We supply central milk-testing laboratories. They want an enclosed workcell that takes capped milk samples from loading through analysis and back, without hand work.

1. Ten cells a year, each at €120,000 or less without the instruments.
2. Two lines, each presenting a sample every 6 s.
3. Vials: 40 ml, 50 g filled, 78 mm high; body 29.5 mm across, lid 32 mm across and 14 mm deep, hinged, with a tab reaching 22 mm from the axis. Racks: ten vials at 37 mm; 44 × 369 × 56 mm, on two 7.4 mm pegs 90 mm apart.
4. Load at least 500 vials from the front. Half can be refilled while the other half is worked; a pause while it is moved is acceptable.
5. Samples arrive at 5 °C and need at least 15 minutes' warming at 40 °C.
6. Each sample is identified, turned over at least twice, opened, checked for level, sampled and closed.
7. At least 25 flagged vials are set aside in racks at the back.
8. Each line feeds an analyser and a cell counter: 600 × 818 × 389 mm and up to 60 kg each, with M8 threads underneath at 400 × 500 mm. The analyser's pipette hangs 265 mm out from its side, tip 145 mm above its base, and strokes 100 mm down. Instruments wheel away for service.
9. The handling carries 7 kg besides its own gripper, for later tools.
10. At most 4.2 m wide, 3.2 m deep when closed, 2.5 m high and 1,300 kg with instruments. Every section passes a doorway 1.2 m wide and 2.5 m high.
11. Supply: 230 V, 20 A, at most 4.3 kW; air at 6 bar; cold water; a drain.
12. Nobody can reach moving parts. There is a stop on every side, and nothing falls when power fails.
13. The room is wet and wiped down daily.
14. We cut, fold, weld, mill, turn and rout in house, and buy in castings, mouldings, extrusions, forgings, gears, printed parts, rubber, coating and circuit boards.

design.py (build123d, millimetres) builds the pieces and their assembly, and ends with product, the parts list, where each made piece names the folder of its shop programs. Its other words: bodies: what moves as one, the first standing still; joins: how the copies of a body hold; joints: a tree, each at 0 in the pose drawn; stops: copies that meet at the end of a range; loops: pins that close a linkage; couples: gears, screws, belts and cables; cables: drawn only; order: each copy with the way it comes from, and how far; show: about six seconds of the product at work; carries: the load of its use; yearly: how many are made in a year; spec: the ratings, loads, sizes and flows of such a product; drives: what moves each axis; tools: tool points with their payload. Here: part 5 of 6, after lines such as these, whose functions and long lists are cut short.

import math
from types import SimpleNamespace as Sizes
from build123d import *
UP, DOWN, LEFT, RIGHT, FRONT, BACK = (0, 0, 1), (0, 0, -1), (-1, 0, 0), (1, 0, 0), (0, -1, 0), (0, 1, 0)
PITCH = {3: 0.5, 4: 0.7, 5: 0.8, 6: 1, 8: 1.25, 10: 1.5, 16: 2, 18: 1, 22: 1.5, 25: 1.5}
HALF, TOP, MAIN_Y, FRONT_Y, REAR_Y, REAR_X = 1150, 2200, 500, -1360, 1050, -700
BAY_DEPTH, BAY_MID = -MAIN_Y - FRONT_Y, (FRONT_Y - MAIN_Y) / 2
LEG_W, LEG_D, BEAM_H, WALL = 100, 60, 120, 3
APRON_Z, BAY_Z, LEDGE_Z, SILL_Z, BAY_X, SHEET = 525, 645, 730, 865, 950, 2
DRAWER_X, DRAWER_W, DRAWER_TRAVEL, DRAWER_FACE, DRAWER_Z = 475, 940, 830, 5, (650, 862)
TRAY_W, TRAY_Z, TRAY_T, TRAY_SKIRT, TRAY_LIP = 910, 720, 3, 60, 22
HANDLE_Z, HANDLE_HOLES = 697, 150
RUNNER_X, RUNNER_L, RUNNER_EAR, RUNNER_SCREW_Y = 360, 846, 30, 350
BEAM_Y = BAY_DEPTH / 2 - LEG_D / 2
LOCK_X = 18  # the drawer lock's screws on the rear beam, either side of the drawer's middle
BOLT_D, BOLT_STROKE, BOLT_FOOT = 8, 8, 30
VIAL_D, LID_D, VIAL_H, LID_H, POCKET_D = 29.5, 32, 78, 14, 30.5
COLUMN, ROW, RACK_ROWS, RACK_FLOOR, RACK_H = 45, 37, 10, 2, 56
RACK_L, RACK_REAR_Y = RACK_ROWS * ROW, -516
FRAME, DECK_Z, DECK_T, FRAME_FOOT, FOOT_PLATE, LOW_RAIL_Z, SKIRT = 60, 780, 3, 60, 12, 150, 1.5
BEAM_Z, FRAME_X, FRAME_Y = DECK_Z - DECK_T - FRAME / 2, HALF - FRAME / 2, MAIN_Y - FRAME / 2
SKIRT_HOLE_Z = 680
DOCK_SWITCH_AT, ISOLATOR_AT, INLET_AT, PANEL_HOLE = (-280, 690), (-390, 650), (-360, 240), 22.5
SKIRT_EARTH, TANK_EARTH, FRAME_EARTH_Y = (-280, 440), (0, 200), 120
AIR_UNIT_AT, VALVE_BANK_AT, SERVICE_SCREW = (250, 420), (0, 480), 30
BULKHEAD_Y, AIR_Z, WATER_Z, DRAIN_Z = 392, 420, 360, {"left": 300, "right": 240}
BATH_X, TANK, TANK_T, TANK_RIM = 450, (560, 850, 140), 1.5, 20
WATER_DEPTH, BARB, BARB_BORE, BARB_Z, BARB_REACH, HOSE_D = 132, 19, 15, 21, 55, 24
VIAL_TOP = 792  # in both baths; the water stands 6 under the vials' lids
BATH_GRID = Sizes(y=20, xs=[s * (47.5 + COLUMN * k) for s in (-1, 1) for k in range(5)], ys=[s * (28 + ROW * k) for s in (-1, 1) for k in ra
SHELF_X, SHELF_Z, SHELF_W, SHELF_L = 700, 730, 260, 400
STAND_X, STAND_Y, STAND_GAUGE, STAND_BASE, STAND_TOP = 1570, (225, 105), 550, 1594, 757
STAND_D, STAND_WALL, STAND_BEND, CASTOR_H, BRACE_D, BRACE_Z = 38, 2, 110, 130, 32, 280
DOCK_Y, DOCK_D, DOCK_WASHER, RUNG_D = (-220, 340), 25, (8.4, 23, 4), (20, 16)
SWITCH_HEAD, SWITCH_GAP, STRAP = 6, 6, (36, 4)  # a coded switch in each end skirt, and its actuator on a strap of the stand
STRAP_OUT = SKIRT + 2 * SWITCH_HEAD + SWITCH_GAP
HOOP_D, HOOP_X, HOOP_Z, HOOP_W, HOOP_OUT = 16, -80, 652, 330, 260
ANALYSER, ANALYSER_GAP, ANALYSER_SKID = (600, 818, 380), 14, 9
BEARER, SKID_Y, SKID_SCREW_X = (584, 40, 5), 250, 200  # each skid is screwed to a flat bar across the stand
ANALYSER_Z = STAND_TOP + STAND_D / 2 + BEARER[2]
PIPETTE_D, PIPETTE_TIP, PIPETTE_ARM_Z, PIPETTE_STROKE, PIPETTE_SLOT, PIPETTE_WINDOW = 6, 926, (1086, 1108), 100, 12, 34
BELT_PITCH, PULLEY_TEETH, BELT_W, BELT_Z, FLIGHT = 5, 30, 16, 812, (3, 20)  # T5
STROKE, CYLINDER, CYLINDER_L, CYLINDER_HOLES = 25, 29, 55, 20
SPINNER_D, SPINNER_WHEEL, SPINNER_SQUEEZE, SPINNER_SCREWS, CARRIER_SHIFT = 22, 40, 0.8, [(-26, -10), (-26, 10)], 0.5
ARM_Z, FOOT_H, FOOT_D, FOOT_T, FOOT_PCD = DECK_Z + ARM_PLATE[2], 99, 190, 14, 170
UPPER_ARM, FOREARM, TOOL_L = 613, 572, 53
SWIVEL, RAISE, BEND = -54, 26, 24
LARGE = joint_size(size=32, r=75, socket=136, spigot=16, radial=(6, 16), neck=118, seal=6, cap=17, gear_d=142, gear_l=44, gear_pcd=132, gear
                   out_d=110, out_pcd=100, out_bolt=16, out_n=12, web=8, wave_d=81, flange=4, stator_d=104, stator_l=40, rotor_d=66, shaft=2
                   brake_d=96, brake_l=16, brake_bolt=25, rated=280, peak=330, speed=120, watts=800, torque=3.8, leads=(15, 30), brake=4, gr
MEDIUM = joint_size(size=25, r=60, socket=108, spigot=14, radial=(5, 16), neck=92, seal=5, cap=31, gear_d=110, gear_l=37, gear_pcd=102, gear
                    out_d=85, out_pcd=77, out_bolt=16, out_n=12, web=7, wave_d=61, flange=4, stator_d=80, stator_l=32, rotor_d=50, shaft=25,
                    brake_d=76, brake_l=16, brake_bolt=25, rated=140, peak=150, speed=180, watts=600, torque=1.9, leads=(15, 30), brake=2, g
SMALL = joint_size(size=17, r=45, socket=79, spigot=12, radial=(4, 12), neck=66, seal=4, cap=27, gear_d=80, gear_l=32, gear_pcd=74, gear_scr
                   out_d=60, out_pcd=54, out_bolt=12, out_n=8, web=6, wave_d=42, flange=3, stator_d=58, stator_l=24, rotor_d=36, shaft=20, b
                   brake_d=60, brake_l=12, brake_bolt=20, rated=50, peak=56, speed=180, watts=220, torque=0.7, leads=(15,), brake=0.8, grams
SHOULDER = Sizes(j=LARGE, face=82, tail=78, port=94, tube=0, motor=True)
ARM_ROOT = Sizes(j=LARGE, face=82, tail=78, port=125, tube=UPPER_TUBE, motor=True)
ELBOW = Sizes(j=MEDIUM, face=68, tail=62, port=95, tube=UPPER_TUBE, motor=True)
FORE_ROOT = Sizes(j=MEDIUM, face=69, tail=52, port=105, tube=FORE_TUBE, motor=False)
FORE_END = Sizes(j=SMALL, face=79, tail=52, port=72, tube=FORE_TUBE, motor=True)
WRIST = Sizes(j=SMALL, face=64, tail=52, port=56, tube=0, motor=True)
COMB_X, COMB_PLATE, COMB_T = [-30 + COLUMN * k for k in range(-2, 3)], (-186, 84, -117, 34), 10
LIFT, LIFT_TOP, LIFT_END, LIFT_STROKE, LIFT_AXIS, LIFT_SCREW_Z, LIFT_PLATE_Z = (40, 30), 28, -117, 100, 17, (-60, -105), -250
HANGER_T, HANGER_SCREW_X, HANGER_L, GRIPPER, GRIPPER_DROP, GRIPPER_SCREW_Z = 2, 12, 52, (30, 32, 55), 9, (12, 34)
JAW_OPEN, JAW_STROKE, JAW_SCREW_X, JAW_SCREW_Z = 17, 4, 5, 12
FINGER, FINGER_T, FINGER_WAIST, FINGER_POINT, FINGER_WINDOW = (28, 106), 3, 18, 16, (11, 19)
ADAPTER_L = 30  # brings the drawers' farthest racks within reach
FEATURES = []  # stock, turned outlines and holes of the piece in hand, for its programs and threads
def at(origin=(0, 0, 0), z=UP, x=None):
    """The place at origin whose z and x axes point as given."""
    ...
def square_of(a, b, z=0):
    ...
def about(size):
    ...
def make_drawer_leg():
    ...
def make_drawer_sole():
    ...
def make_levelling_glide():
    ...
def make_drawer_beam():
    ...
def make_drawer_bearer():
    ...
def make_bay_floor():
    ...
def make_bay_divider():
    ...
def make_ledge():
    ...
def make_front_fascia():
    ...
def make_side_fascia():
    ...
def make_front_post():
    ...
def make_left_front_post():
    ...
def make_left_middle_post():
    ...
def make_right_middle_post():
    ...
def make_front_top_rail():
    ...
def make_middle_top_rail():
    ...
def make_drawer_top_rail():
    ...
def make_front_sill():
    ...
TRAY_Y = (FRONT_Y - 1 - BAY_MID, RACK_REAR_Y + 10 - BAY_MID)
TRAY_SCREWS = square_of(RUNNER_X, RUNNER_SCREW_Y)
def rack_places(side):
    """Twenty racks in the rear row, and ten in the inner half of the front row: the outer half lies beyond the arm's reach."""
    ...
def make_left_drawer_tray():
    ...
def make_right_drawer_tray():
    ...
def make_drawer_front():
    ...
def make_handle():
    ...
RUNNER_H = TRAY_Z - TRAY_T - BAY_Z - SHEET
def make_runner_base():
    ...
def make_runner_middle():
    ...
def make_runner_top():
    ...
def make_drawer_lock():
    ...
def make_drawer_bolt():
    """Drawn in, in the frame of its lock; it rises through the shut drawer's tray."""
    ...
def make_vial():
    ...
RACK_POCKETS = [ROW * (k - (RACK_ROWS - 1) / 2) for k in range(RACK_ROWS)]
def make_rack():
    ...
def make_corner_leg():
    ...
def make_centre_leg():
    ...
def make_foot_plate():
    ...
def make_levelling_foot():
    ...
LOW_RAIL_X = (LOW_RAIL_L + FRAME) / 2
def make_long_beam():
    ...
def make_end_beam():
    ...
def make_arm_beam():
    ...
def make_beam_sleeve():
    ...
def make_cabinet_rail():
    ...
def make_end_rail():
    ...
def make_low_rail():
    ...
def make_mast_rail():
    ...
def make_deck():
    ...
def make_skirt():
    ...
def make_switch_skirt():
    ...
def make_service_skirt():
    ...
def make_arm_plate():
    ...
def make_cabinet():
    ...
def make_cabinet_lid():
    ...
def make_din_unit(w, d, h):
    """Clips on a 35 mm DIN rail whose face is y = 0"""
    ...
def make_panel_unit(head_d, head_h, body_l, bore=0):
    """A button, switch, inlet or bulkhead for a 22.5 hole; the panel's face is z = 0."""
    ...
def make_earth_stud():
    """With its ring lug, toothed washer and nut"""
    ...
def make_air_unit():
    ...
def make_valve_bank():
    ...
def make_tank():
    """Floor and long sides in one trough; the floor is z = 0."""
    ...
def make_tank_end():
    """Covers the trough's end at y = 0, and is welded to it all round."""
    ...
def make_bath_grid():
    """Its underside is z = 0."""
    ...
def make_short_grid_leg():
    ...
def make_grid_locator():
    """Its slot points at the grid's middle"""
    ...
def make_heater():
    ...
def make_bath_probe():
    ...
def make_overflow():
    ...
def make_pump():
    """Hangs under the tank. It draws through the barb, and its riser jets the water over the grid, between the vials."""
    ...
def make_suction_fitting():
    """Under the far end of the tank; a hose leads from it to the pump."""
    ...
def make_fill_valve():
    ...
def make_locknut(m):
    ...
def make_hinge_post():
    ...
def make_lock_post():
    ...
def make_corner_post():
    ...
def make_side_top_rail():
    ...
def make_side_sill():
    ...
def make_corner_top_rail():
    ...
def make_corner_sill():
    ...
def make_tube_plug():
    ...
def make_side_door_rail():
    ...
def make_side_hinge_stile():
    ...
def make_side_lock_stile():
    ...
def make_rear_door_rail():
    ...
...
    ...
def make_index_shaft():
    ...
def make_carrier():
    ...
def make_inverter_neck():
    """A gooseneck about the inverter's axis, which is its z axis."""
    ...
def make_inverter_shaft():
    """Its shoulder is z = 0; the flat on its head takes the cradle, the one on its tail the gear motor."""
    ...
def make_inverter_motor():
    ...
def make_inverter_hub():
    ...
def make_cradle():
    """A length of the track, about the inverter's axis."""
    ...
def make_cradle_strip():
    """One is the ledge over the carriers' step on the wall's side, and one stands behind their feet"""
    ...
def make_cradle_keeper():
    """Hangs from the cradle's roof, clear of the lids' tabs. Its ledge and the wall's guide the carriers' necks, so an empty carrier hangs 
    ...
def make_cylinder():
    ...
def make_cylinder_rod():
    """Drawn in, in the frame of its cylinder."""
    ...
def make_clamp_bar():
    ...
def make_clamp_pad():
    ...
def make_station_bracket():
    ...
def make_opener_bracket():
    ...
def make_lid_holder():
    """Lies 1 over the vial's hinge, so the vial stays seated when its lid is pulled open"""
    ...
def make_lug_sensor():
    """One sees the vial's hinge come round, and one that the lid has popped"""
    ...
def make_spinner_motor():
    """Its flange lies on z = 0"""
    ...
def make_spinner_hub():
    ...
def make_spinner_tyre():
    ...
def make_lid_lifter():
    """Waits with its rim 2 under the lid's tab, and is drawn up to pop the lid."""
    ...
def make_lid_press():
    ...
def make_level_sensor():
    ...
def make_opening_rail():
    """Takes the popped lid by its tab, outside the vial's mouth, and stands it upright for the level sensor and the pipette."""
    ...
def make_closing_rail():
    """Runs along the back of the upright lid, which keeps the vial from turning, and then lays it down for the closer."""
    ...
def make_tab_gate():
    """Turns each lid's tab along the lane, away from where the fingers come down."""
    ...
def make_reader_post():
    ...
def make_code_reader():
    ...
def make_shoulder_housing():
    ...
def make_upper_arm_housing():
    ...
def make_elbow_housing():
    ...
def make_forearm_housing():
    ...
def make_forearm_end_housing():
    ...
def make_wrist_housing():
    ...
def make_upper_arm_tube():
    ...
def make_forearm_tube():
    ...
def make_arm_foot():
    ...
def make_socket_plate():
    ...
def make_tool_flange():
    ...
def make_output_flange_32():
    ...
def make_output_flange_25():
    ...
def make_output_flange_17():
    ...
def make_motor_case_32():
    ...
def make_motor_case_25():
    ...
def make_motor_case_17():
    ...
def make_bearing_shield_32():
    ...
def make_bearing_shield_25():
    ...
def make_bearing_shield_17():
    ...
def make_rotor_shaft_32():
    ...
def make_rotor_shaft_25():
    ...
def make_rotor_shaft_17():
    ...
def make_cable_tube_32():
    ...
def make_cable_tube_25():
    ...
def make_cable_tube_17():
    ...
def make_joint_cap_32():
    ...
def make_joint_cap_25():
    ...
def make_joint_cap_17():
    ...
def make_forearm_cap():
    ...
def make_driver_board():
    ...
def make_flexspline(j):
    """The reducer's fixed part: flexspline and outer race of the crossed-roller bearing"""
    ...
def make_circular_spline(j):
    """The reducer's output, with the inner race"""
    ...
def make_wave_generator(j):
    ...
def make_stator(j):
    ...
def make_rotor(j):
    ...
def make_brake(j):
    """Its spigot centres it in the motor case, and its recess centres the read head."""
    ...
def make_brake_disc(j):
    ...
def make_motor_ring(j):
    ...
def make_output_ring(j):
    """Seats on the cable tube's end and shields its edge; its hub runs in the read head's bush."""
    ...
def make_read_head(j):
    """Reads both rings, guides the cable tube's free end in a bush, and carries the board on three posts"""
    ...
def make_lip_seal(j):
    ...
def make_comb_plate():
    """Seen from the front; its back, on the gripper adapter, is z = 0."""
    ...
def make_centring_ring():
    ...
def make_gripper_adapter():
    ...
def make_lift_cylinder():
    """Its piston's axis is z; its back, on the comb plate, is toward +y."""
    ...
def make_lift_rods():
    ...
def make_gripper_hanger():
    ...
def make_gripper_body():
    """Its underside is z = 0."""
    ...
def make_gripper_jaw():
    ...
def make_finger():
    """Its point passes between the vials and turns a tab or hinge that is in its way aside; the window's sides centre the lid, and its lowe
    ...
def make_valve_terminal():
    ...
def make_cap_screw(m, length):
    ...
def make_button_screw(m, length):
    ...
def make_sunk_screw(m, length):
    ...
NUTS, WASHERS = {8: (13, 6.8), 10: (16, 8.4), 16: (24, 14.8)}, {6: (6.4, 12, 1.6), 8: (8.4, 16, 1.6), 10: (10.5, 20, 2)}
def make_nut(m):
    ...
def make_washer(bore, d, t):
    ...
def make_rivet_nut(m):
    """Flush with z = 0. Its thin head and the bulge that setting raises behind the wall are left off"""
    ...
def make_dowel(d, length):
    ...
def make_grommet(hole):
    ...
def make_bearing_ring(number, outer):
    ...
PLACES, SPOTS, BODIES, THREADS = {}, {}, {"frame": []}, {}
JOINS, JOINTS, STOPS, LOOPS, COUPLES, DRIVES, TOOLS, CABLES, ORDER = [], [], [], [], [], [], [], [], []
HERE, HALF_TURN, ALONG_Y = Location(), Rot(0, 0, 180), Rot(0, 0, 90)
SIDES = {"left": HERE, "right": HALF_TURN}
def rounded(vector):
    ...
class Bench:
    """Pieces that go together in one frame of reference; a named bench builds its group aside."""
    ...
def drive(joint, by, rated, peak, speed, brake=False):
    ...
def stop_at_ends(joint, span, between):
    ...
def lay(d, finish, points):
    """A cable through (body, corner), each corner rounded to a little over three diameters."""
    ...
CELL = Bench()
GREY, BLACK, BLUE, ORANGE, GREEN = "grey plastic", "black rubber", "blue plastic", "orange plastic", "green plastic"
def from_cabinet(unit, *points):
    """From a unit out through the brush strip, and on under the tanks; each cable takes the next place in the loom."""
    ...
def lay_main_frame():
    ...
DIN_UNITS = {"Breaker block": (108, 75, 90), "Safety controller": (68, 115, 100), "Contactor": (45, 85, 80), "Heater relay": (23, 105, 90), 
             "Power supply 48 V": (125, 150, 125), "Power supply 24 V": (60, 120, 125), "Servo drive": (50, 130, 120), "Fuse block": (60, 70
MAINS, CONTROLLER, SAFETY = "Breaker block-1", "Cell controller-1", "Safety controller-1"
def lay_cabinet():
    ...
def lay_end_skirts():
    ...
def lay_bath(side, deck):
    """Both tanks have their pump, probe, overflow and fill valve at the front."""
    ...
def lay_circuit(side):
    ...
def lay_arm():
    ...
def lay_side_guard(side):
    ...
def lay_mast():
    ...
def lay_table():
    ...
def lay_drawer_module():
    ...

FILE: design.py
def lay_drawer(side, out):
    """out is how far it stands open; the runners' middle member goes half the way."""
    s, name, runner, half = 1 if side == "right" else -1, side + " drawer", side + " runner", DRAWER_TRAVEL / 2
    bay, floor, bolt = CELL.within(Pos(s * DRAWER_X, BAY_MID)), BAY_Z + SHEET, side + " bolt"
    base, _, middle, top, _ = bay.unit([*(("Runner base", Pos(x, 0, floor)) for x in (-RUNNER_X, RUNNER_X)), ("Runner middle", Pos(0, -out / 2, floor), runner),
                                        *(("Runner top", at((x, -out, TRAY_Z - TRAY_T), DOWN, LEFT), name) for x in (-RUNNER_X, RUNNER_X))], [(0, 0, 2), (0, -1000, 0)])
    bay.screw("Cap screw M6x20", square_of(RUNNER_X - RUNNER_EAR, BEAM_Y, floor + 4))
    lock = bay.unit([("Drawer lock", Pos(0, BEAM_Y, floor)), ("Drawer bolt", Pos(0, BEAM_Y, floor), bolt)])
    bay.screw("Cap screw M6x20", [(x, BEAM_Y, floor + 4) for x in (-LOCK_X, LOCK_X)])
    bay.joint(bolt, "slide", bolt, (0, BEAM_Y, floor + BOLT_FOOT), UP, [0, BOLT_STROKE])
    stop_at_ends(bolt, (0, BOLT_STROKE), lock)
    drive(bolt, lock, 8, 15, 100)
    b = Bench(bay.place * Pos(0, -out), name, name)
    tray = b.put(side.title() + " drawer tray", Pos(0, 0, TRAY_Z))
    b.put("Drawer front", at((0, TRAY_Y[0], 0), FRONT, RIGHT), FRONT, glue=tray)  # bonded to the whole skirt, and clamped by the handle's screws
    b.put("Drawer handle", at((0, TRAY_Y[0] - DRAWER_FACE, HANDLE_Z), FRONT, RIGHT), FRONT)
    b.screw("Cap screw M6x20", [(x, TRAY_Y[0] + TRAY_T, HANDLE_Z) for x in about(HANDLE_HOLES)], BACK)
    on = CELL.within(b.place, name)
    on.install(b, [(0, 0, 2), (0, -900, 0)])
    on.screw("Button screw M5x10", [(x, y, TRAY_Z) for x, y, _ in TRAY_SCREWS])
    span, after = [-out / 2, half - out / 2], {"after": {"shoulder": 15}} if out else {}
    for joint, carrier, pair in ((runner, "frame", [middle, base]), (name, runner, [top, middle])):
        bay.joint(joint, "slide", joint, (0, 0, floor + RUNNER_H / 2), FRONT, span, on=carrier, **after)
        stop_at_ends(joint, span, pair)
    x = s * LOW_RAIL_X
    lay(4, GREY, from_cabinet(SAFETY, (x, -400, 400), (x, -FRAME_Y + 5, 470), (x, -FRAME_Y + 5, SKIRT_HOLE_Z), (x, BAY_MID + BEAM_Y, SKIRT_HOLE_Z), (s * (DRAWER_X + 11), BAY_MID + BEAM_Y, SKIRT_HOLE_Z)))
    return on, tray, s


def load_drawer(on, tray, side):
    """Five racks are full."""
    seats, past_rail, vials = [Pos(x, y, TRAY_Z) for x, y in rack_places(side)], [(0, 0, 58), (0, -40, 0), (0, 0, 1500)], []
    racks = on.several("Rack", seats, past_rail, rests=tray)
    for k, (seat, rack) in enumerate(zip(seats[15:20], racks[15:20]), 1):
        for y in RACK_POCKETS:
            place, taken = seat * Pos(0, y, RACK_FLOOR), side < 0 and y == RACK_POCKETS[0] and f"vial {k}"
            vials.append(on.copy("Vial", place, taken))
            if taken:
                on.joint(taken, "slide", taken, place.position, UP, [0, LIFT_STROKE], loose=True)
            else:
                JOINS.append([vials[-1], rack, "rests"])
    on.steps.append({"put": vials, "path": [on.way(move) for move in past_rail]})


def lay_stand(side):
    s = 1 if side == "right" else -1
    b, xs, ys = Bench(Pos(s * STAND_X, STAND_Y[s < 0]), name=side + " stand"), about(STAND_GAUGE), about(STAND_BASE)
    hoops = [b.put("Stand hoop", Pos(xs[0], 0, 0))]
    levels = [(y, BRACE_Z) for y in ys] + [(ys[0], HOOP_Z - (BRACE_D + HOOP_D) / 2)] * (s < 0)
    long_brace = b.put("Long brace", at((xs[0], 0, BRACE_Z), BACK, UP), DOWN, 200, weld=hoops[0])
    braces = b.several("Cross brace", [at((0, y, z), RIGHT, UP) for y, z in levels], RIGHT, weld=hoops[0])
    bearers = b.several("Shelf bearer", [at((0, y / 3, BRACE_Z), RIGHT, BACK) for y in ys], RIGHT, weld=long_brace)
    far = Bench(b.place, name=side + " stand's second side")
    hoops.append(far.put("Stand hoop", Pos(xs[1], 0, 0), weld=braces))
    far.put("Long brace", at((xs[1], 0, BRACE_Z), BACK, UP), DOWN, 200, weld=[hoops[1], *bearers])
    b.install(far, RIGHT)
    for x, hoop in zip(xs, hoops):
        b.several("Dock sleeve", [at((x - STAND_D / 2, y, STAND_TOP), RIGHT) for y in DOCK_ON_STAND], RIGHT, 50, weld=hoop)
    b.put("Wire shelf", Pos(0, 0, BRACE_Z + RUNG_D[1] / 2), weld=bearers)
    b.several("Analyser bearer", [Pos(0, y + v, ANALYSER_Z - BEARER[2]) for y in (-CASE_Y, CASE_Y) for v in (-SKID_Y, SKID_Y)], weld=hoops)
    end = b.within(b.place.inverse() * (HERE if s > 0 else HALF_TURN) * at((HALF, 0, 0), RIGHT, BACK))
    end.put("Dock strap", Pos(*DOCK_SWITCH_AT, STRAP_OUT), FRONT, weld=hoops[s < 0])  # under the hoop beside the frame
    if s < 0:
        rest = b.put("Keyboard hoop", Pos(HOOP_X, ys[0], HOOP_Z), weld=braces[2])
        b.several("Hoop plug", [at((HOOP_X + x, ys[0] + HOOP_OUT, HOOP_Z), BACK) for x in about(HOOP_W)], BACK, 20, press=rest)
    for x, hoop in zip(xs, hoops):
        for place in (Pos(x, ys[0]), Pos(x, ys[1]) * HALF_TURN):
            JOINS.append([b.unit([("Castor", place), ("Castor expander", place)], DOWN)[1], hoop, "press"])
    end.within(at((*DOCK_SWITCH_AT, STRAP_OUT), DOWN)).through_panel("Dock actuator", HERE, STRAP[1], "Dock locknut")
    first, second = (b.within(Pos(0, y, ANALYSER_Z) * (HALF_TURN if s < 0 else HERE)) for y in (-CASE_Y, CASE_Y))
    pipette, tip = side + " pipette", (PIPETTE_X, PIPETTE_ON_CASE[side], PIPETTE_TIP - ANALYSER_Z)
    pair = first.unit([(side.title() + " analyser", HERE), (side.title() + " pipette", Pos(tip), pipette)], travel=130)
    first.joint(pipette, "slide", pipette, tip, DOWN, [0, PIPETTE_STROKE])
    stop_at_ends(pipette, (0, PIPETTE_STROKE), pair)
    drive(pipette, pair, 20, 30, 200)
    second.put("Cell counter", travel=130)
    for case in (first, second):
        case.screw("Cap screw M8x16", square_of(SKID_SCREW_X, SKID_Y, -BEARER[2]), DOWN)
    dock = CELL.within((HERE if s > 0 else HALF_TURN) * at((HALF, 0, STAND_TOP), RIGHT, BACK))
    dock.several("Dock pin", [Pos(y, 0) for y in DOCK_Y])
    dock.screw("Cap screw M8x16", [(y, 0, -WALL) for y in DOCK_Y], DOWN, deep=FRAME)
    dock.install(b, UP, 300)
    dock.fasteners("Dock washer", [(y, 0, DOCK_L + STAND_D) for y in DOCK_Y], UP, 20, None)
    dock.screw("Cap screw M8x55", [(y, 0, DOCK_L + STAND_D + DOCK_WASHER[2]) for y in DOCK_Y], dry=True)
    under = ANALYSER_Z + ANALYSER_SKID + 2
    for d, unit, v in ((6, CONTROLLER, 50), (4, SAFETY, 62)):  # data and trigger; stop circuit
        y = STAND_Y[s < 0] - CASE_Y + v
        lay(d, GREY, from_cabinet(unit, *((s * x, y, z) for x, z in ((1000, 330), (1000, 90), (1250, 90), (1250, 700), (1350, 700), (1350, under)))))
    for d, finish, x in ((6, GREY, -150), (3, BLUE, -130)):  # data and stop circuit on to the cell counter, and its share of each sample
        lay(d, finish, b.points((s * x, -80, under), (s * x, -80, 740), (s * x, 80, 740), (s * x, 80, under)))


DECK = lay_main_frame()
lay_cabinet()
for hand in SIDES:
    lay_bath(hand, DECK)
    lay_circuit(hand)
lay_arm()
for hand in SIDES:
    lay_side_guard(hand)
lay_mast()
lay_drawer_module()
DRAWERS = [lay_drawer("left", 0), lay_drawer("right", DRAWER_TRAVEL)]
SHELF = lay_table()
lay_end_skirts()
for hand in SIDES:
    lay_stand(hand)
for drawer in DRAWERS:
    load_drawer(*drawer)
CELL.within(Pos(SHELF_X, REAR_Y, SHELF_Z)).several("Rack", [Pos(x, y) for x, y in SHELF_PLACES], UP, 60, rests=SHELF)
lay(11, BLACK, CELL.points((HALF + 20, *INLET_AT), (HALF - 130, *INLET_AT), (HALF - 130, *ISOLATOR_AT), (HALF - 45, *ISOLATOR_AT)))
lay(4, GREEN, from_cabinet(MAINS, (HALF - 200, *SKIRT_EARTH), (HALF - 12, *SKIRT_EARTH)))
lay(9, BLACK, from_cabinet(MAINS, (HALF - 380, ISOLATOR_AT[0] + 10, 420), (HALF - 200, ISOLATOR_AT[0] + 10, ISOLATOR_AT[1]), (HALF - 45, ISOLATOR_AT[0] + 10, ISOLATOR_AT[1])))
lay(5, GREY, from_cabinet(CONTROLLER, (-HALF + 200, 60, 445), (-HALF + 50, 50, 445)))
lay(4, GREY, from_cabinet(SAFETY, (-HALF + 200, -AIR_UNIT_AT[0] + 30, AIR_UNIT_AT[1] - 12), (-HALF + 50, -AIR_UNIT_AT[0] + 30, AIR_UNIT_AT[1] - 12)))
for s in (1, -1):  # the coded switches at the docks
    lay(3, GREY, from_cabinet(SAFETY, (s * (HALF - 200), s * DOCK_SWITCH_AT[0], 560), *((s * x, s * DOCK_SWITCH_AT[0], DOCK_SWITCH_AT[1]) for x in (HALF - 120, HALF - 43))))
lay(8, BLUE, CELL.points((-HALF + 18, -BULKHEAD_Y, AIR_Z), (-HALF + 90, -BULKHEAD_Y, AIR_Z), (-HALF + 90, -330, AIR_UNIT_AT[1]), (-HALF + 30, -AIR_UNIT_AT[0] - 45, AIR_UNIT_AT[1])))
lay(8, BLUE, CELL.points((-HALF + 25, -AIR_UNIT_AT[0] + 45, AIR_UNIT_AT[1]), (-HALF + 25, -140, AIR_UNIT_AT[1]), (-HALF + 12, -130, VALVE_BANK_AT[1]), (-HALF + 12, -70, VALVE_BANK_AT[1])))


def copies(piece, make, *sizes):
    """All copies of a piece; notes its threads on the way."""
    FEATURES.clear()
    part = make(*sizes)
    THREADS[piece] = [{"male": f.kind == "stud", "d": f.d, "pitch": PITCH[f.d], "from": rounded(f.at), "to": rounded(Vector(f.at) + Vector(f.way) * f.depth)} for f in FEATURES if f.kind in ("tap", "stud")]
    return [place * part for place in PLACES[piece]]


def reach(x, y, z, yaw=0, tilt=0):
    """The arm's six angles that put the middle gripper column's fingertips, lowered, at a point; yaw turns the comb about z."""
    offset = SHOULDER.port + ARM_ROOT.face - ELBOW.face + FORE_END.face - FORE_ROOT.face + WRIST.port
    wrist = Vector(x, y, z) + Vector(-COMB_X[2], WRIST.face + TOOL_L + ADAPTER_L + COMB_T + LIFT_AXIS, WRIST.face + WRIST.port - FINGERTIP).rotate(Axis.Z, yaw)
    out, rise = math.sqrt(wrist.X ** 2 + wrist.Y ** 2 - offset ** 2), wrist.Z - ARM_Z - FOOT_H - SHOULDER.face
    bend = math.acos((out ** 2 + rise ** 2 - UPPER_ARM ** 2 - FOREARM ** 2) / (2 * UPPER_ARM * FOREARM))
    base = (SWIVEL - math.degrees(math.atan2(wrist.Y, wrist.X) - math.atan2(offset, out))) % 360
    shoulder = math.degrees(math.atan2(rise, out) + math.atan2(FOREARM * math.sin(bend), UPPER_ARM + FOREARM * math.cos(bend))) - RAISE
    elbow = BEND - math.degrees(bend)
    return dict(zip(("base", "shoulder", "elbow", "wrist 1", "wrist 2", "wrist 3"), rounded((base, shoulder, elbow, shoulder + elbow, -base - yaw, tilt))))


def lifts(height):
    return {f"lift {k}": height for k in range(1, len(COMB_X) + 1)}


def jaws(closed):
    return {f"{side} jaw {k}": closed for k in range(1, len(COMB_X) + 1) for side in ("rear", "front")}


def circuits(**moves):
    return {f"{side} {joint}": value for side in SIDES for joint, value in moves.items()}


FINGERTIP = LIFT_PLATE_Z - GRIPPER_DROP - GRIPPER[2] - 5 - FINGER[1]
JAW_GRIP = round(JAW_OPEN - math.sqrt(LID_D ** 2 - FINGER_WINDOW[0] ** 2) / 2 - 0.1, 1)  # the window's sides meet the lid; the rest of the stroke is reserve
GRIP_Z = VIAL_H - LID_H - 2 - FINGER_POINT  # the fingertips over a gripped vial's bottom
PICK = (7.5 * COLUMN - DRAWER_X, RACK_REAR_Y - RACK_L + ROW / 2, TRAY_Z + RACK_FLOOR + GRIP_Z)
DIP = (-BATH_X + BATH_GRID.xs[7], BATH_GRID.y + min(BATH_GRID.ys), VIAL_TOP - VIAL_H + GRIP_Z)  # the middle of the five columns beside the arm
SHOW = [{"move": {**lifts(LIFT_STROKE), "shoulder": 8, "wrist 1": 8, "left bolt": BOLT_STROKE, **circuits(clamp=STROKE, opener=STROKE)}, "seconds": 0.5},
        {"move": {"right runner": -DRAWER_TRAVEL / 2, "right drawer": -DRAWER_TRAVEL / 2}, "seconds": 0.9},
        {"move": {"right bolt": BOLT_STROKE}, "seconds": 0.1},
        {"move": {**reach(DIP[0], DIP[1] - 260, DIP[2] + 160, tilt=25), **circuits(inverter=180, pipette=PIPETTE_STROKE)}, "seconds": 1.3},
        {"move": {**reach(*DIP), **circuits(inverter=0, pipette=0)}, "seconds": 1},
        {"move": {**lifts(0), **circuits(clamp=0)}, "seconds": 0.4},
        {"move": {**lifts(LIFT_STROKE), **circuits(index=360 * COLUMN / (PULLEY_TEETH * BELT_PITCH), spinner=-math.degrees(2 * COLUMN / SPINNER_WHEEL))}, "seconds": 0.5},
        {"move": {**reach(*PICK), **circuits(spinner=180, closer=STROKE)}, "seconds": 0.9},
        {"move": {**lifts(0), **circuits(opener=0, closer=0)}, "seconds": 0.4},
        {"move": jaws(JAW_GRIP), "seconds": 0.2},
        {"move": {**lifts(LIFT_STROKE), **{f"vial {k}": LIFT_STROKE for k in range(1, len(COMB_X) + 1)}}, "seconds": 0.5}]


if __name__ == "__main__":
    assembly = Compound(children=[
        *copies("Long beam", make_long_beam),  # Long beam
        *copies("End beam", make_end_beam),  # End beam
        *copies("Arm beam", make_arm_beam),  # Arm beam
        *copies("Beam sleeve", make_beam_sleeve),  # Beam sleeve
        *copies("Corner leg", make_corner_leg),  # Corner leg
        *copies("Centre leg", make_centre_leg),  # Centre leg
        *copies("Foot plate", make_foot_plate),  # Foot plate
        *copies("Low rail", make_low_rail),  # Low rail
        *copies("Mast rail", make_mast_rail),  # Mast rail
        *copies("End rail", make_end_rail),  # End rail
        *copies("Cabinet rail", make_cabinet_rail),  # Cabinet rail
        *copies("Earth stud", make_earth_stud),  # Earth stud
        *copies("Skirt", make_skirt),  # Skirt
        *copies("Deck", make_deck),  # Deck
        *copies("Levelling foot", make_levelling_foot),  # Levelling foot
        *copies("Arm plate", make_arm_plate),  # Arm plate
        *copies("Control cabinet", make_cabinet),  # Control cabinet
        *copies("Breaker block", make_din_unit, *DIN_UNITS["Breaker block"]),  # Breaker block
        *copies("Contactor", make_din_unit, *DIN_UNITS["Contactor"]),  # Contactor
        *copies("Safety controller", make_din_unit, *DIN_UNITS["Safety controller"]),  # Safety controller
        *copies("Heater relay", make_din_unit, *DIN_UNITS["Heater relay"]),  # Heater relay
        *copies("Cell controller", make_din_unit, *DIN_UNITS["Cell controller"]),  # Cell controller
        *copies("Power supply 48 V", make_din_unit, *DIN_UNITS["Power supply 48 V"]),  # Power supply 48 V
        *copies("Power supply 24 V", make_din_unit, *DIN_UNITS["Power supply 24 V"]),  # Power supply 24 V
        *copies("Fuse block", make_din_unit, *DIN_UNITS["Fuse block"]),  # Fuse block
        *copies("Servo drive", make_din_unit, *DIN_UNITS["Servo drive"]),  # Servo drive
        *copies("Brake chopper", make_din_unit, *DIN_UNITS["Brake chopper"]),  # Brake chopper
        *copies("Cabinet lid", make_cabinet_lid),  # Cabinet lid
        *copies("Bath tank", make_tank),  # Bath tank
        *copies("Tank end", make_tank_end),  # Tank end
        *copies("Grid locator", make_grid_locator),  # Grid locator
        *copies("Bath heater", make_heater),  # Bath heater
        *copies("Tank locknut", make_locknut, 25),  # Tank locknut
        *copies("Bath probe", make_bath_probe),  # Bath probe
        *copies("Overflow pipe", make_overflow),  # Overflow pipe
        *copies("Bath pump", make_pump),  # Bath pump
        *copies("Suction fitting", make_suction_fitting),  # Suction fitting
        *copies("Fill valve", make_fill_valve),  # Fill valve
        *copies("Bath grid", make_bath_grid),  # Bath grid
        *copies("Vial", make_vial),  # Vial
        *copies("Circuit bed", make_circuit_bed),  # Circuit bed
        *copies("Index servo", make_index_servo),  # Index servo
        *copies("Index servo shaft", make_index_shaft),  # Index servo shaft
        *copies("Drive pulley", make_drive_pulley),  # Drive pulley
        *copies("Idler stud", make_idler_stud),  # Idler stud
        *copies("Idler wheel", make_idler_wheel),  # Idler wheel
        *copies("Flight belt", make_flight_belt),  # Flight belt
        *copies("Lane guide", make_lane_guide),  # Lane guide
        *copies("Belt backer", make_belt_backer),  # Belt backer
        *copies("Vial carrier", make_carrier),  # Vial carrier
        *copies("Spinner motor", make_spinner_motor),  # Spinner motor
        *copies("Spinner hub", make_spinner_hub),  # Spinner hub
        *copies("Spinner tyre", make_spinner_tyre),  # Spinner tyre
        *copies("Opening rail", make_opening_rail),  # Opening rail
        *copies("Island cover", make_island_cover),  # Island cover
        *copies("Inverter neck", make_inverter_neck),  # Inverter neck
        *copies("Inverter shaft", make_inverter_shaft),  # Inverter shaft
        *copies("Inverter gear motor", make_inverter_motor),  # Inverter gear motor
        *copies("Inverter motor hub", make_inverter_hub),  # Inverter motor hub
        *copies("Inverter cradle", make_cradle),  # Inverter cradle
        *copies("Cradle strip", make_cradle_strip),  # Cradle strip
        *copies("Cradle keeper", make_cradle_keeper),  # Cradle keeper
        *copies("Station cylinder", make_cylinder),  # Station cylinder
        *copies("Station piston rod", make_cylinder_rod),  # Station piston rod
        *copies("Clamp bar", make_clamp_bar),  # Clamp bar
        *copies("Clamp pad", make_clamp_pad),  # Clamp pad
        *copies("Closing rail", make_closing_rail),  # Closing rail
        *copies("Tab gate", make_tab_gate),  # Tab gate
        *copies("Opener bracket", make_opener_bracket),  # Opener bracket
        *copies("Lid holder", make_lid_holder),  # Lid holder
        *copies("Lug sensor", make_lug_sensor),  # Lug sensor
        *copies("Lid sensor", make_lug_sensor),  # Lid sensor
        *copies("Lid lifter", make_lid_lifter),  # Lid lifter
        *copies("Station bracket", make_station_bracket),  # Station bracket
        *copies("Level sensor", make_level_sensor),  # Level sensor
        *copies("Lid press", make_lid_press),  # Lid press
        *copies("Reader post", make_reader_post),  # Reader post
        *copies("Bed spacer", make_bed_spacer),  # Bed spacer
        *copies("Code reader", make_code_reader),  # Code reader
        *copies("Short grid leg", make_short_grid_leg),  # Short grid leg
        *copies("Shoulder housing", make_shoulder_housing),  # Shoulder housing
        *copies("Motor case 32", make_motor_case_32),  # Motor case 32
        *copies("Rotor shaft 32", make_rotor_shaft_32),  # Rotor shaft 32
        *copies("Stator 32", make_stator, LARGE),  # Stator 32
        *copies("Rotor 32", make_rotor, LARGE),  # Rotor 32
        *copies("Bearing shield 32", make_bearing_shield_32),  # Bearing shield 32
        *copies("Flexspline 32", make_flexspline, LARGE),  # Flexspline 32
        *copies("Circular spline 32", make_circular_spline, LARGE),  # Circular spline 32
        *copies("Wave generator 32", make_wave_generator, LARGE),  # Wave generator 32
        *copies("Lip seal 32", make_lip_seal, LARGE),  # Lip seal 32
        *copies("Output flange 32", make_output_flange_32),  # Output flange 32
        *copies("Cable tube 32", make_cable_tube_32),  # Cable tube 32
        *copies("Brake 32", make_brake, LARGE),  # Brake 32
        *copies("Brake disc 32", make_brake_disc, LARGE),  # Brake disc 32
        *copies("Motor encoder ring 32", make_motor_ring, LARGE),  # Motor encoder ring 32
        *copies("Output encoder ring 32", make_output_ring, LARGE),  # Output encoder ring 32
        *copies("Encoder read head 32", make_read_head, LARGE),  # Encoder read head 32

        *copies("Driver board", make_driver_board),  # Driver board
        *copies("Joint cap 32", make_joint_cap_32),  # Joint cap 32
        *copies("Upper arm housing", make_upper_arm_housing),  # Upper arm housing
        *copies("Upper arm tube", make_upper_arm_tube),  # Upper arm tube
        *copies("Elbow housing", make_elbow_housing),  # Elbow housing
        *copies("Motor case 25", make_motor_case_25),  # Motor case 25
        *copies("Rotor shaft 25", make_rotor_shaft_25),  # Rotor shaft 25
        *copies("Stator 25", make_stator, MEDIUM),  # Stator 25
        *copies("Rotor 25", make_rotor, MEDIUM),  # Rotor 25
        *copies("Bearing shield 25", make_bearing_shield_25),  # Bearing shield 25
        *copies("Flexspline 25", make_flexspline, MEDIUM),  # Flexspline 25
        *copies("Circular spline 25", make_circular_spline, MEDIUM),  # Circular spline 25
        *copies("Wave generator 25", make_wave_generator, MEDIUM),  # Wave generator 25
        *copies("Lip seal 25", make_lip_seal, MEDIUM),  # Lip seal 25
        *copies("Output flange 25", make_output_flange_25),  # Output flange 25
        *copies("Cable tube 25", make_cable_tube_25),  # Cable tube 25
        *copies("Brake 25", make_brake, MEDIUM),  # Brake 25
        *copies("Brake disc 25", make_brake_disc, MEDIUM),  # Brake disc 25
        *copies("Motor encoder ring 25", make_motor_ring, MEDIUM),  # Motor encoder ring 25
        *copies("Output encoder ring 25", make_output_ring, MEDIUM),  # Output encoder ring 25
        *copies("Encoder read head 25", make_read_head, MEDIUM),  # Encoder read head 25
        *copies("Joint cap 25", make_joint_cap_25),  # Joint cap 25
        *copies("Forearm housing", make_forearm_housing),  # Forearm housing
        *copies("Forearm cap", make_forearm_cap),  # Forearm cap
        *copies("Forearm tube", make_forearm_tube),  # Forearm tube
        *copies("Forearm end housing", make_forearm_end_housing),  # Forearm end housing
        *copies("Motor case 17", make_motor_case_17),  # Motor case 17
        *copies("Rotor shaft 17", make_rotor_shaft_17),  # Rotor shaft 17
        *copies("Stator 17", make_stator, SMALL),  # Stator 17
        *copies("Rotor 17", make_rotor, SMALL),  # Rotor 17
        *copies("Bearing shield 17", make_bearing_shield_17),  # Bearing shield 17
        *copies("Flexspline 17", make_flexspline, SMALL),  # Flexspline 17
        *copies("Circular spline 17", make_circular_spline, SMALL),  # Circular spline 17
        *copies("Wave generator 17", make_wave_generator, SMALL),  # Wave generator 17
        *copies("Lip seal 17", make_lip_seal, SMALL),  # Lip seal 17
        *copies("Output flange 17", make_output_flange_17),  # Output flange 17
        *copies("Cable tube 17", make_cable_tube_17),  # Cable tube 17
        *copies("Brake 17", make_brake, SMALL),  # Brake 17
        *copies("Brake disc 17", make_brake_disc, SMALL),  # Brake disc 17
        *copies("Motor encoder ring 17", make_motor_ring, SMALL),  # Motor encoder ring 17
        *copies("Output encoder ring 17", make_output_ring, SMALL),  # Output encoder ring 17
        *copies("Encoder read head 17", make_read_head, SMALL),  # Encoder read head 17
        *copies("Joint cap 17", make_joint_cap_17),  # Joint cap 17
        *copies("Wrist housing", make_wrist_housing),  # Wrist housing
        *copies("Tool flange", make_tool_flange),  # Tool flange
        *copies("Centring ring", make_centring_ring),  # Centring ring
        *copies("Gripper adapter", make_gripper_adapter),  # Gripper adapter
        *copies("Comb plate", make_comb_plate),  # Comb plate
        *copies("Valve terminal", make_valve_terminal),  # Valve terminal
        *copies("Lift cylinder", make_lift_cylinder),  # Lift cylinder
        *copies("Lift rods", make_lift_rods),  # Lift rods
        *copies("Gripper hanger", make_gripper_hanger),  # Gripper hanger
        *copies("Gripper body", make_gripper_body),  # Gripper body
        *copies("Gripper jaw", make_gripper_jaw),  # Gripper jaw
        *copies("Finger", make_finger),  # Finger
        *copies("Arm foot", make_arm_foot),  # Arm foot
        *copies("Socket plate", make_socket_plate),  # Socket plate
        *copies("Arm socket", make_panel_unit, 28, 24, 20),  # Arm socket
        *copies("Air coupling", make_panel_unit, 21, 24, 20, 4),  # Air coupling
        *copies("Hinge post", make_hinge_post),  # Hinge post
        *copies("Side top rail", make_side_top_rail),  # Side top rail
        *copies("Lock post", make_lock_post),  # Lock post
        *copies("Side sill", make_side_sill),  # Side sill
        *copies("Corner top rail", make_corner_top_rail),  # Corner top rail
        *copies("Corner post", make_corner_post),  # Corner post
        *copies("Corner sill", make_corner_sill),  # Corner sill
        *copies("Tube plug", make_tube_plug),  # Tube plug
        *copies("Corner pane", make_corner_pane),  # Corner pane
        *copies("Pane washer", make_pane_washer),  # Pane washer
        *copies("Circuit pane", make_circuit_pane),  # Circuit pane
        *copies("Side hinge stile", make_side_hinge_stile),  # Side hinge stile
        *copies("Side door rail", make_side_door_rail),  # Side door rail
        *copies("Side lock stile", make_side_lock_stile),  # Side lock stile
        *copies("Side door pane", make_side_door_pane),  # Side door pane
        *copies("Hinge leaf", make_hinge_leaf),  # Hinge leaf
        *copies("Hinge flap", make_hinge_flap),  # Hinge flap
        *copies("Door lock", make_door_lock),  # Door lock
        *copies("Armature plate", make_armature_plate),  # Armature plate
        *copies("Door handle", make_handle),  # Door handle
        *copies("Side stay lug", make_stay_lug),  # Side stay lug
        *copies("Side stay track", make_stay_track),  # Side stay track
        *copies("Stay arm", make_stay_arm),  # Stay arm
        *copies("Stay screw", make_stay_screw),  # Stay screw
        *copies("Mast", make_mast),  # Mast
        *copies("Mast pad", make_mast_pad),  # Mast pad
        *copies("Mast cap", make_mast_cap),  # Mast cap
        *copies("Screen plate", make_screen_plate),  # Screen plate
        *copies("Stack light", make_stack_light),  # Stack light
        *copies("Panel nut", make_locknut, 22),  # Panel nut
        *copies("Touchscreen", make_touchscreen),  # Touchscreen
        *copies("Stop button", make_panel_unit, 40, 32, 40),  # Stop button
        *copies("Drawer beam", make_drawer_beam),  # Drawer beam
        *copies("Drawer bearer", make_drawer_bearer),  # Drawer bearer
        *copies("Drawer leg", make_drawer_leg),  # Drawer leg
        *copies("Drawer sole", make_drawer_sole),  # Drawer sole
        *copies("Levelling glide", make_levelling_glide),  # Levelling glide
        *copies("Bay floor", make_bay_floor),  # Bay floor
        *copies("Bay divider", make_bay_divider),  # Bay divider
        *copies("Ledge", make_ledge),  # Ledge
        *copies("Side fascia", make_side_fascia),  # Side fascia
        *copies("Front post", make_front_post),  # Front post
        *copies("Left front post", make_left_front_post),  # Left front post
        *copies("Left middle post", make_left_middle_post),  # Left middle post
        *copies("Right middle post", make_right_middle_post),  # Right middle post
        *copies("Front sill", make_front_sill),  # Front sill
        *copies("Front fascia", make_front_fascia),  # Front fascia
        *copies("Front top rail", make_front_top_rail),  # Front top rail
        *copies("Middle top rail", make_middle_top_rail),  # Middle top rail
        *copies("Drawer top rail", make_drawer_top_rail),  # Drawer top rail
        *copies("Front pane", make_front_pane),  # Front pane
        *copies("Curtain sender", make_curtain_unit),  # Curtain sender
        *copies("Curtain receiver", make_curtain_unit),  # Curtain receiver
        *copies("Bay pane", make_bay_pane),  # Bay pane
        *copies("Runner base", make_runner_base),  # Runner base
        *copies("Runner middle", make_runner_middle),  # Runner middle
        *copies("Runner top", make_runner_top),  # Runner top
        *copies("Drawer lock", make_drawer_lock),  # Drawer lock
        *copies("Drawer bolt", make_drawer_bolt),  # Drawer bolt
        *copies("Left drawer tray", make_left_drawer_tray),  # Left drawer tray
        *copies("Drawer front", make_drawer_front),  # Drawer front
        *copies("Drawer handle", make_handle),  # Drawer handle
        *copies("Right drawer tray", make_right_drawer_tray),  # Right drawer tray
        *copies("Table left post", make_table_left_post),  # Table left post
        *copies("Table right post", make_table_right_post),  # Table right post
        *copies("Table hinge post", make_table_hinge_post),  # Table hinge post
        *copies("Table lock post", make_table_lock_post),  # Table lock post
        *copies("Table rail", make_table_rail),  # Table rail
        *copies("Table end rail", make_table_end_rail),  # Table end rail
        *copies("Table sole", make_table_sole),  # Table sole
        *copies("Table top", make_table_top),  # Table top
        *copies("Rear top rail", make_rear_top_rail),  # Rear top rail
        *copies("Table top rail", make_table_top_rail),  # Table top rail
        *copies("Rack shelf", make_rack_shelf),  # Rack shelf
        *copies("Stop plate", make_stop_plate),  # Stop plate
        *copies("Rear stay lug", make_stay_lug),  # Rear stay lug
        *copies("Rack tag reader", make_tag_reader),  # Rack tag reader
        *copies("Table pane", make_table_pane),  # Table pane
        *copies("Rear hinge stile", make_rear_hinge_stile),  # Rear hinge stile
        *copies("Rear door rail", make_rear_door_rail),  # Rear door rail
        *copies("Rear lock stile", make_rear_lock_stile),  # Rear lock stile
        *copies("Rear kick rail", make_rear_kick_rail),  # Rear kick rail
        *copies("Rear stay track", make_stay_track),  # Rear stay track
        *copies("Rear door pane", make_rear_door_pane),  # Rear door pane
        *copies("Hinge sleeve", make_hinge_sleeve),  # Hinge sleeve
        *copies("Hinge nut plate", make_hinge_nut_plate),  # Hinge nut plate
        *copies("Switch skirt", make_switch_skirt),  # Switch skirt
        *copies("Main isolator", make_panel_unit, 60, 36, 47),  # Main isolator
        *copies("Mains gland", make_panel_unit, 27, 24, 16),  # Mains gland
        *copies("Service skirt", make_service_skirt),  # Service skirt
        *copies("Air unit", make_air_unit),  # Air unit
        *copies("Valve bank", make_valve_bank),  # Valve bank
        *copies("Service bulkhead", make_panel_unit, 21, 24, 20, 8),  # Service bulkhead
        *copies("Water bulkhead", make_panel_unit, 21, 24, 20, 10),  # Water bulkhead
        *copies("Drain bulkhead", make_panel_unit, BARB + 2, 40, 45, BARB_BORE),  # Drain bulkhead
        *copies("Stand hoop", make_stand_hoop),  # Stand hoop
        *copies("Long brace", make_long_brace),  # Long brace
        *copies("Cross brace", make_cross_brace),  # Cross brace
        *copies("Shelf bearer", make_shelf_bearer),  # Shelf bearer
        *copies("Dock sleeve", make_dock_sleeve),  # Dock sleeve
        *copies("Wire shelf", make_wire_shelf),  # Wire shelf
        *copies("Analyser bearer", make_analyser_bearer),  # Analyser bearer
        *copies("Keyboard hoop", make_keyboard_hoop),  # Keyboard hoop
        *copies("Hoop plug", make_hoop_plug),  # Hoop plug
        *copies("Castor", make_castor),  # Castor
        *copies("Castor expander", make_castor_expander),  # Castor expander
        *copies("Left analyser", make_left_analyser),  # Left analyser
        *copies("Left pipette", make_pipette),  # Left pipette
        *copies("Cell counter", make_cell_counter),  # Cell counter
        *copies("Dock pin", make_dock_pin),  # Dock pin
        *copies("Dock washer", make_washer, *DOCK_WASHER),  # Dock washer
        *copies("Dock strap", make_dock_strap),  # Dock strap
        *copies("Dock switch", make_dock_switch, 45),  # Dock switch
        *copies("Dock actuator", make_dock_switch, 20),  # Dock actuator
        *copies("Dock locknut", make_locknut, 18),  # Dock locknut
        *copies("Right analyser", make_right_analyser),  # Right analyser
        *copies("Right pipette", make_pipette),  # Right pipette
        *copies("Rack", make_rack),  # Rack
        *copies("Bearing 6001 inner ring", make_bearing_ring, "6001", False),  # Bearing 6001 inner ring
        *copies("Bearing 6001 outer ring", make_bearing_ring, "6001", True),  # Bearing 6001 outer ring
        *copies("Bearing 6804 inner ring", make_bearing_ring, "6804", False),  # Bearing 6804 inner ring
        *copies("Bearing 6804 outer ring", make_bearing_ring, "6804", True),  # Bearing 6804 outer ring
        *copies("Bearing 6805 inner ring", make_bearing_ring, "6805", False),  # Bearing 6805 inner ring
        *copies("Bearing 6805 outer ring", make_bearing_ring, "6805", True),  # Bearing 6805 outer ring
        *copies("Button screw M3x8, thread lock", make_button_screw, 3, 8),  # Button screw M3x8, thread lock
        *copies("Button screw M3x10, thread lock", make_button_screw, 3, 10),  # Button screw M3x10, thread lock
        *copies("Button screw M4x8, thread lock", make_button_screw, 4, 8),  # Button screw M4x8, thread lock
        *copies("Button screw M4x10, thread lock", make_button_screw, 4, 10),  # Button screw M4x10, thread lock
        *copies("Button screw M4x12", make_button_screw, 4, 12),  # Button screw M4x12
        *copies("Button screw M4x12, thread lock", make_button_screw, 4, 12),  # Button screw M4x12, thread lock
        *copies("Button screw M5x8", make_button_screw, 5, 8),  # Button screw M5x8
        *copies("Button screw M5x8, thread lock", make_button_screw, 5, 8),  # Button screw M5x8, thread lock
        *copies("Button screw M5x10, thread lock", make_button_screw, 5, 10),  # Button screw M5x10, thread lock
        *copies("Button screw M5x12", make_button_screw, 5, 12),  # Button screw M5x12
        *copies("Button screw M5x16", make_button_screw, 5, 16),  # Button screw M5x16
        *copies("Button screw M5x16, thread lock", make_button_screw, 5, 16),  # Button screw M5x16, thread lock
        *copies("Button screw M5x50, thread lock", make_button_screw, 5, 50),  # Button screw M5x50, thread lock
        *copies("Cap screw M3x8, thread lock", make_cap_screw, 3, 8),  # Cap screw M3x8, thread lock
        *copies("Cap screw M3x12, thread lock", make_cap_screw, 3, 12),  # Cap screw M3x12, thread lock
        *copies("Cap screw M3x20, thread lock", make_cap_screw, 3, 20),  # Cap screw M3x20, thread lock
        *copies("Cap screw M3x25, thread lock", make_cap_screw, 3, 25),  # Cap screw M3x25, thread lock
        *copies("Cap screw M3x35, thread lock", make_cap_screw, 3, 35),  # Cap screw M3x35, thread lock
        *copies("Cap screw M4x12, thread lock", make_cap_screw, 4, 12),  # Cap screw M4x12, thread lock
        *copies("Cap screw M4x16, thread lock", make_cap_screw, 4, 16),  # Cap screw M4x16, thread lock
        *copies("Cap screw M4x25, thread lock", make_cap_screw, 4, 25),  # Cap screw M4x25, thread lock
        *copies("Cap screw M4x30, thread lock", make_cap_screw, 4, 30),  # Cap screw M4x30, thread lock
        *copies("Cap screw M4x45, thread lock", make_cap_screw, 4, 45),  # Cap screw M4x45, thread lock
        *copies("Cap screw M5x16", make_cap_screw, 5, 16),  # Cap screw M5x16
        *copies("Cap screw M5x16, thread lock", make_cap_screw, 5, 16),  # Cap screw M5x16, thread lock
        *copies("Cap screw M5x20, thread lock", make_cap_screw, 5, 20),  # Cap screw M5x20, thread lock
        *copies("Cap screw M5x30, thread lock", make_cap_screw, 5, 30),  # Cap screw M5x30, thread lock
        *copies("Cap screw M5x35", make_cap_screw, 5, 35),  # Cap screw M5x35
        *copies("Cap screw M5x50, thread lock", make_cap_screw, 5, 50),  # Cap screw M5x50, thread lock
        *copies("Cap screw M6x16, thread lock", make_cap_screw, 6, 16),  # Cap screw M6x16, thread lock
        *copies("Cap screw M6x20, thread lock", make_cap_screw, 6, 20),  # Cap screw M6x20, thread lock
        *copies("Cap screw M6x35, thread lock", make_cap_screw, 6, 35),  # Cap screw M6x35, thread lock
        *copies("Cap screw M8x16, thread lock", make_cap_screw, 8, 16),  # Cap screw M8x16, thread lock
        *copies("Cap screw M8x30, thread lock", make_cap_screw, 8, 30),  # Cap screw M8x30, thread lock
        *copies("Cap screw M8x45", make_cap_screw, 8, 45),  # Cap screw M8x45
        *copies("Cap screw M8x55", make_cap_screw, 8, 55),  # Cap screw M8x55
        *copies("Cap screw M10x25, thread lock", make_cap_screw, 10, 25),  # Cap screw M10x25, thread lock
        *copies("Countersunk screw M4x10, thread lock", make_sunk_screw, 4, 10),  # Countersunk screw M4x10, thread lock
        *copies("Countersunk screw M4x12, thread lock", make_sunk_screw, 4, 12),  # Countersunk screw M4x12, thread lock
        *copies("Countersunk screw M4x16, thread lock", make_sunk_screw, 4, 16),  # Countersunk screw M4x16, thread lock
        *copies("Countersunk screw M5x16, thread lock", make_sunk_screw, 5, 16),  # Countersunk screw M5x16, thread lock
        *copies("Countersunk screw M5x20, thread lock", make_sunk_screw, 5, 20),  # Countersunk screw M5x20, thread lock
        *copies("Countersunk screw M5x50, thread lock", make_sunk_screw, 5, 50),  # Countersunk screw M5x50, thread lock
        *copies("Countersunk screw M6x16, thread lock", make_sunk_screw, 6, 16),  # Countersunk screw M6x16, thread lock
        *copies("Countersunk screw M6x50, thread lock", make_sunk_screw, 6, 50),  # Countersunk screw M6x50, thread lock
        *copies("Countersunk screw M10x100, thread lock", make_sunk_screw, 10, 100),  # Countersunk screw M10x100, thread lock
        *copies("Dowel 6x24", make_dowel, 6, 24),  # Dowel 6x24
        *copies("Dowel 6x45", make_dowel, 6, 45),  # Dowel 6x45
        *copies("Grommet 6", make_grommet, 6),  # Grommet 6
        *copies("Grommet 10", make_grommet, 10),  # Grommet 10
        *copies("Grommet 12", make_grommet, 12),  # Grommet 12
        *copies("Grommet 16", make_grommet, 16),  # Grommet 16
        *copies("Grommet 20", make_grommet, 20),  # Grommet 20
        *copies("Grommet 24", make_grommet, 24),  # Grommet 24
        *copies("Grommet 30", make_grommet, 30),  # Grommet 30
        *copies("Nut M8, thread lock", make_nut, 8),  # Nut M8, thread lock
        *copies("Nut M10, thread lock", make_nut, 10),  # Nut M10, thread lock
        *copies("Nut M16", make_nut, 16),  # Nut M16
        *copies("Rivet nut M5", make_rivet_nut, 5),  # Rivet nut M5
        *copies("Rivet nut M6", make_rivet_nut, 6),  # Rivet nut M6
        *copies("Rivet nut M10", make_rivet_nut, 10),  # Rivet nut M10
        *copies("Washer M6", make_washer, *WASHERS[6]),  # Washer M6
        *copies("Washer M8", make_washer, *WASHERS[8]),  # Washer M8
        *copies("Washer M10", make_washer, *WASHERS[10]),  # Washer M10
    ])

S235, STAINLESS, SHEET_ALLOY, BAR_ALLOY, ACETAL = "mild steel S235", "stainless steel 304", "aluminium 5052-H32", "aluminium 6061-T6", "acetal (POM)"
CREAM, LIGHT_GREY, PALE_BLUE, SLATE, ARM_WHITE = "#d9d4bd paint", "#cfd0d2 paint", "#b9cddb paint", "#56688c paint", "#dedede paint"
WHITE, DARK, STEEL, RACK_BLUE = "white plastic", "#3c3e44 paint", "steel", "#0a6fc2 plastic"
SPINNER = "flanged gear motor 22 mm with encoder and speed control, 24 V 3 W, with drive wheel 40 mm"


def made(material, finish, *pieces, folder=None):
    return {piece: {"folder": folder or piece.lower().replace(" ", "_"), "material": material, "finish": finish, "threads": THREADS.get(piece, [])} for piece in pieces}


def bought(name, material, *parts, **more):
    """Each part of the unit as (piece, finish, grams)."""
    return {piece: {"bought": name, "material": material, "finish": finish, "grams": grams, "threads": THREADS.get(piece, []), **more} for piece, finish, grams in parts}


def standard(kind, name):
    return {piece: {"bought": name + piece.split(",")[0].split()[1 if kind == "Bearing 6" else -1]} for piece in PLACES if piece.startswith(kind)}


def joint_pieces(j):
    size, (flexspline, circular_spline, wave_generator, stator, rotor, brake) = f" {j.size}", j.grams
    return {**made(BAR_ALLOY, "#55585e paint", "Output flange" + size), **made(BAR_ALLOY, "aluminium", "Motor case" + size, "Bearing shield" + size),
            **made("steel C45", STEEL, "Rotor shaft" + size), **made(STAINLESS, STAINLESS, "Cable tube" + size), **made("PA12", ARM_WHITE, "Joint cap" + size),
            **bought(f"strain wave reducer size {j.size}, hat type, {j.gear_d} x {j.gear_l}, 100:1, hollow, with crossed-roller output bearing", STEEL,
                     ("Flexspline" + size, STEEL, flexspline), ("Circular spline" + size, STEEL, circular_spline), ("Wave generator" + size, STEEL, wave_generator)),
            **bought(f"frameless torque motor {j.stator_d} mm, 48 V {j.watts} W, {j.torque} N m", STEEL, ("Stator" + size, "copper", stator), ("Rotor" + size, "blackened steel", rotor)),
            **bought(f"spring-applied holding brake {j.brake} N m, 48 V 10 W", STEEL, ("Brake" + size, "zinc steel", round(0.85 * brake)), ("Brake disc" + size, "blackened steel", round(0.15 * brake))),
            **bought(f"magnetic encoder ring, bore {j.stub}", STEEL, ("Motor encoder ring" + size, "blackened steel", 12)),
            **bought(f"absolute magnetic encoder ring on a ground hub, bore {j.tube}", STEEL, ("Output encoder ring" + size, "blackened steel", 16)),
            **bought(f"dual encoder read head {j.brake_d} mm with guide bush, 3.3 V, SPI", "PA6-GF30", ("Encoder read head" + size, "black plastic", 30)),
            **bought(f"rotary shaft lip seal {j.neck} x {j.gear_d} x {j.seal}, NBR", "rubber NBR", ("Lip seal" + size, BLACK, j.size))}


product = {
    "name": "Sample handling workcell",
    "yearly": 10,
    "pieces": {
        # Drawer module
        **made(S235, CREAM, "Drawer leg", "Drawer sole", "Drawer beam", "Drawer bearer", "Bay floor", "Bay divider", "Ledge", "Front fascia", "Side fascia",
               "Front post", "Left front post", "Left middle post", "Right middle post", "Front sill", "Front top rail", "Middle top rail", "Drawer top rail"),
        **made(SHEET_ALLOY, "#f0efe8 paint", "Left drawer tray", "Right drawer tray"),
        **made(SHEET_ALLOY, "#8e8e90 paint", "Drawer front"),
        **bought("bow handle, 150 mm centres", "PA6-GF30", ("Drawer handle", "black plastic", 85), ("Door handle", "black plastic", 85)),
        **bought("levelling glide M10 with locking patch, 38 mm", STEEL, ("Levelling glide", "zinc steel", 65)),
        **bought("pair of linked full-extension telescopic slides, 850 mm, 80 kg, hold-in and hold-out", "aluminium", ("Runner base", "aluminium", 900), ("Runner middle", "aluminium", 3600), ("Runner top", "aluminium", 850)),
        **bought("solenoid safety bolt with position switch, 24 V 6 W", STEEL, ("Drawer lock", "zinc steel", 230), ("Drawer bolt", STEEL, 20)),
        **bought("rack for ten milk sample vials", "PP", ("Rack", RACK_BLUE, 90), prop=True),
        **bought("milk sample vial with hinged lid, 40 ml, filled", "PP", ("Vial", WHITE, 50), prop=True),  # drawn shut, in one piece
        # Main module
        **made(STAINLESS, STAINLESS, "Long beam", "End beam", "Arm beam", "Beam sleeve", "Corner leg", "Centre leg", "Foot plate", "Low rail", "Mast rail", "End rail", "Cabinet rail",
               "Skirt", "Deck", "Switch skirt", "Service skirt", "Dock pin"),
        **made(BAR_ALLOY, "aluminium", "Arm plate"),
        **bought("levelling foot M16, 58 mm", STAINLESS, ("Levelling foot", STAINLESS, 260)),
        **bought("control enclosure 600 x 360 x 220 with DIN rails and earth stud", STEEL, ("Control cabinet", LIGHT_GREY, 8500), ("Cabinet lid", LIGHT_GREY, 3200)),
        **bought("30 mA residual-current device with four circuit breakers and earth terminals, 230 V 20 A", "PA6", ("Breaker block", GREY, 700)),
        **bought("terminal block with fuses: 20 A and two of 10 A at 48 V, 4 A and 6 A at 24 V", "PA6", ("Fuse block", GREY, 250)),
        **bought("brake chopper 48 V with resistor, 50 W", "aluminium", ("Brake chopper", "aluminium", 550)),
        **bought("weld-on earth stud M6 on a 20 mm base, with ring lug, toothed washer and nut", STAINLESS, ("Earth stud", STAINLESS, 9)),
        **bought("safety contactor 48 V DC 40 A, coil 24 V", "PA6", ("Contactor", GREY, 480)),
        **bought("dual-channel safety controller with input module, 24 V 6 W", "PA6", ("Safety controller", "yellow plastic", 420)),
        **bought("solid-state relay 230 V 15 A with heat sink", "PA6", ("Heater relay", "black plastic", 250)),
        **bought("DIN-rail PC with CAN, Ethernet, digital I/O, analogue and Pt100 inputs, 24 V 30 W", "aluminium", ("Cell controller", GREY, 900)),
        **bought("power supply 230 V to 48 V 20 A, 960 W, 30 A peak", "aluminium", ("Power supply 48 V", "aluminium", 2400)),
        **bought("power supply 230 V to 24 V 10 A, 240 W", "aluminium", ("Power supply 24 V", "aluminium", 1000)),
        **bought("two-axis servo drive 48 V 6 A with safe torque off", "aluminium", ("Servo drive", "black plastic", 600)),
        **bought("emergency stop button 22 mm, two NC contacts", "PA6", ("Stop button", "red plastic", 70)),
        **bought("lockable main isolator switch 230 V 32 A with sealed rear cover, IP65", "PA6", ("Main isolator", GREY, 160)),
        **bought("cable gland with strain relief, 22 mm", "PA6", ("Mains gland", "black plastic", 20)),
        **bought("bulkhead push-in fitting M22 x 1.5 for 8 mm tube", "brass", ("Service bulkhead", "brass", 80)),
        **bought("bulkhead push-in fitting M22 x 1.5 for 10 mm tube", "brass", ("Water bulkhead", "brass", 80)),
        **bought("bulkhead hose barb M22 x 1.5 for 19 mm hose", "brass", ("Drain bulkhead", "brass", 130)),
        **bought("air filter regulator G1/4 with dump valve, 6 bar, 24 V 2 W", "aluminium", ("Air unit", "aluminium", 450)),
        **bought("bank of six 5/2 solenoid valves, 24 V 6 W", "aluminium", ("Valve bank", "aluminium", 700)),
        # Baths
        **made("stainless steel 316", STAINLESS, "Bath tank", "Tank end", "Grid locator"),
        **made(ACETAL, WHITE, "Bath grid", "Short grid leg"),  # heavier than water
        **bought("immersion heater 230 V 1500 W with thermostat and thermal cut-out", STAINLESS, ("Bath heater", STAINLESS, 650)),
        **bought("Pt100 probe with float switch", STAINLESS, ("Bath probe", STAINLESS, 120)),
        **bought("drain fitting M25 with pull-out overflow standpipe and 19 mm hose barb", "PP", ("Overflow pipe", GREY, 70)),
        **bought("circulation pump with M25 jet riser and 19 mm inlet barb, 15 l/min, 24 V 15 W", "PPS-GF40", ("Bath pump", "black plastic", 380)),
        **bought("tank elbow M25 with strainer and 19 mm hose barb", "PP", ("Suction fitting", GREY, 35)),
        **bought("water solenoid valve with check valve and 3 l/min flow regulator, 24 V 5 W", "brass", ("Fill valve", "brass", 260)),
        **bought("locknut M25 x 1.5", STAINLESS, ("Tank locknut", STAINLESS, 18)),
        **bought("locknut M22 x 1.5", "brass", ("Panel nut", "nickel", 12)),
        # Guards, doors, sorting table and mast
        **made(S235, LIGHT_GREY, "Hinge post", "Lock post", "Side top rail", "Side sill", "Corner top rail", "Corner post", "Corner sill", "Mast", "Mast pad", "Mast cap", "Screen plate"),
        **made(S235, PALE_BLUE, "Table left post", "Table right post", "Table hinge post", "Table lock post", "Table rail", "Table end rail", "Table sole", "Table top",
               "Rear top rail", "Table top rail", "Rack shelf", "Stop plate"),
        **made(S235, LIGHT_GREY, "Side stay lug", folder="stay_lug"), **made(S235, PALE_BLUE, "Rear stay lug", folder="stay_lug"),
        **made(BAR_ALLOY, LIGHT_GREY, "Side stay track", folder="stay_track"), **made(BAR_ALLOY, PALE_BLUE, "Rear stay track", folder="stay_track"),
        **made(STAINLESS, STAINLESS, "Stay arm"),
        **bought("shoulder screw 8 x 6.5, M6 x 6, 12.9, with locking patch", STEEL, ("Stay screw", "zinc steel", 9)),
        **bought("stepped washer for M5, 20 x 1.5 with a sleeve 8 x 5", STAINLESS, ("Pane washer", STAINLESS, 4.4)),
        **made("aluminium 6063-T6", LIGHT_GREY, "Side hinge stile", "Side door rail", "Side lock stile"),
        **made("aluminium 6063-T6", PALE_BLUE, "Rear hinge stile", "Rear door rail", "Rear lock stile", "Rear kick rail"),
        **made("PC", "clear", "Front pane", "Bay pane", "Circuit pane", "Corner pane", "Table pane", "Side door pane", "Rear door pane"),
        **made("brass C260", "brass", "Hinge nut plate"),
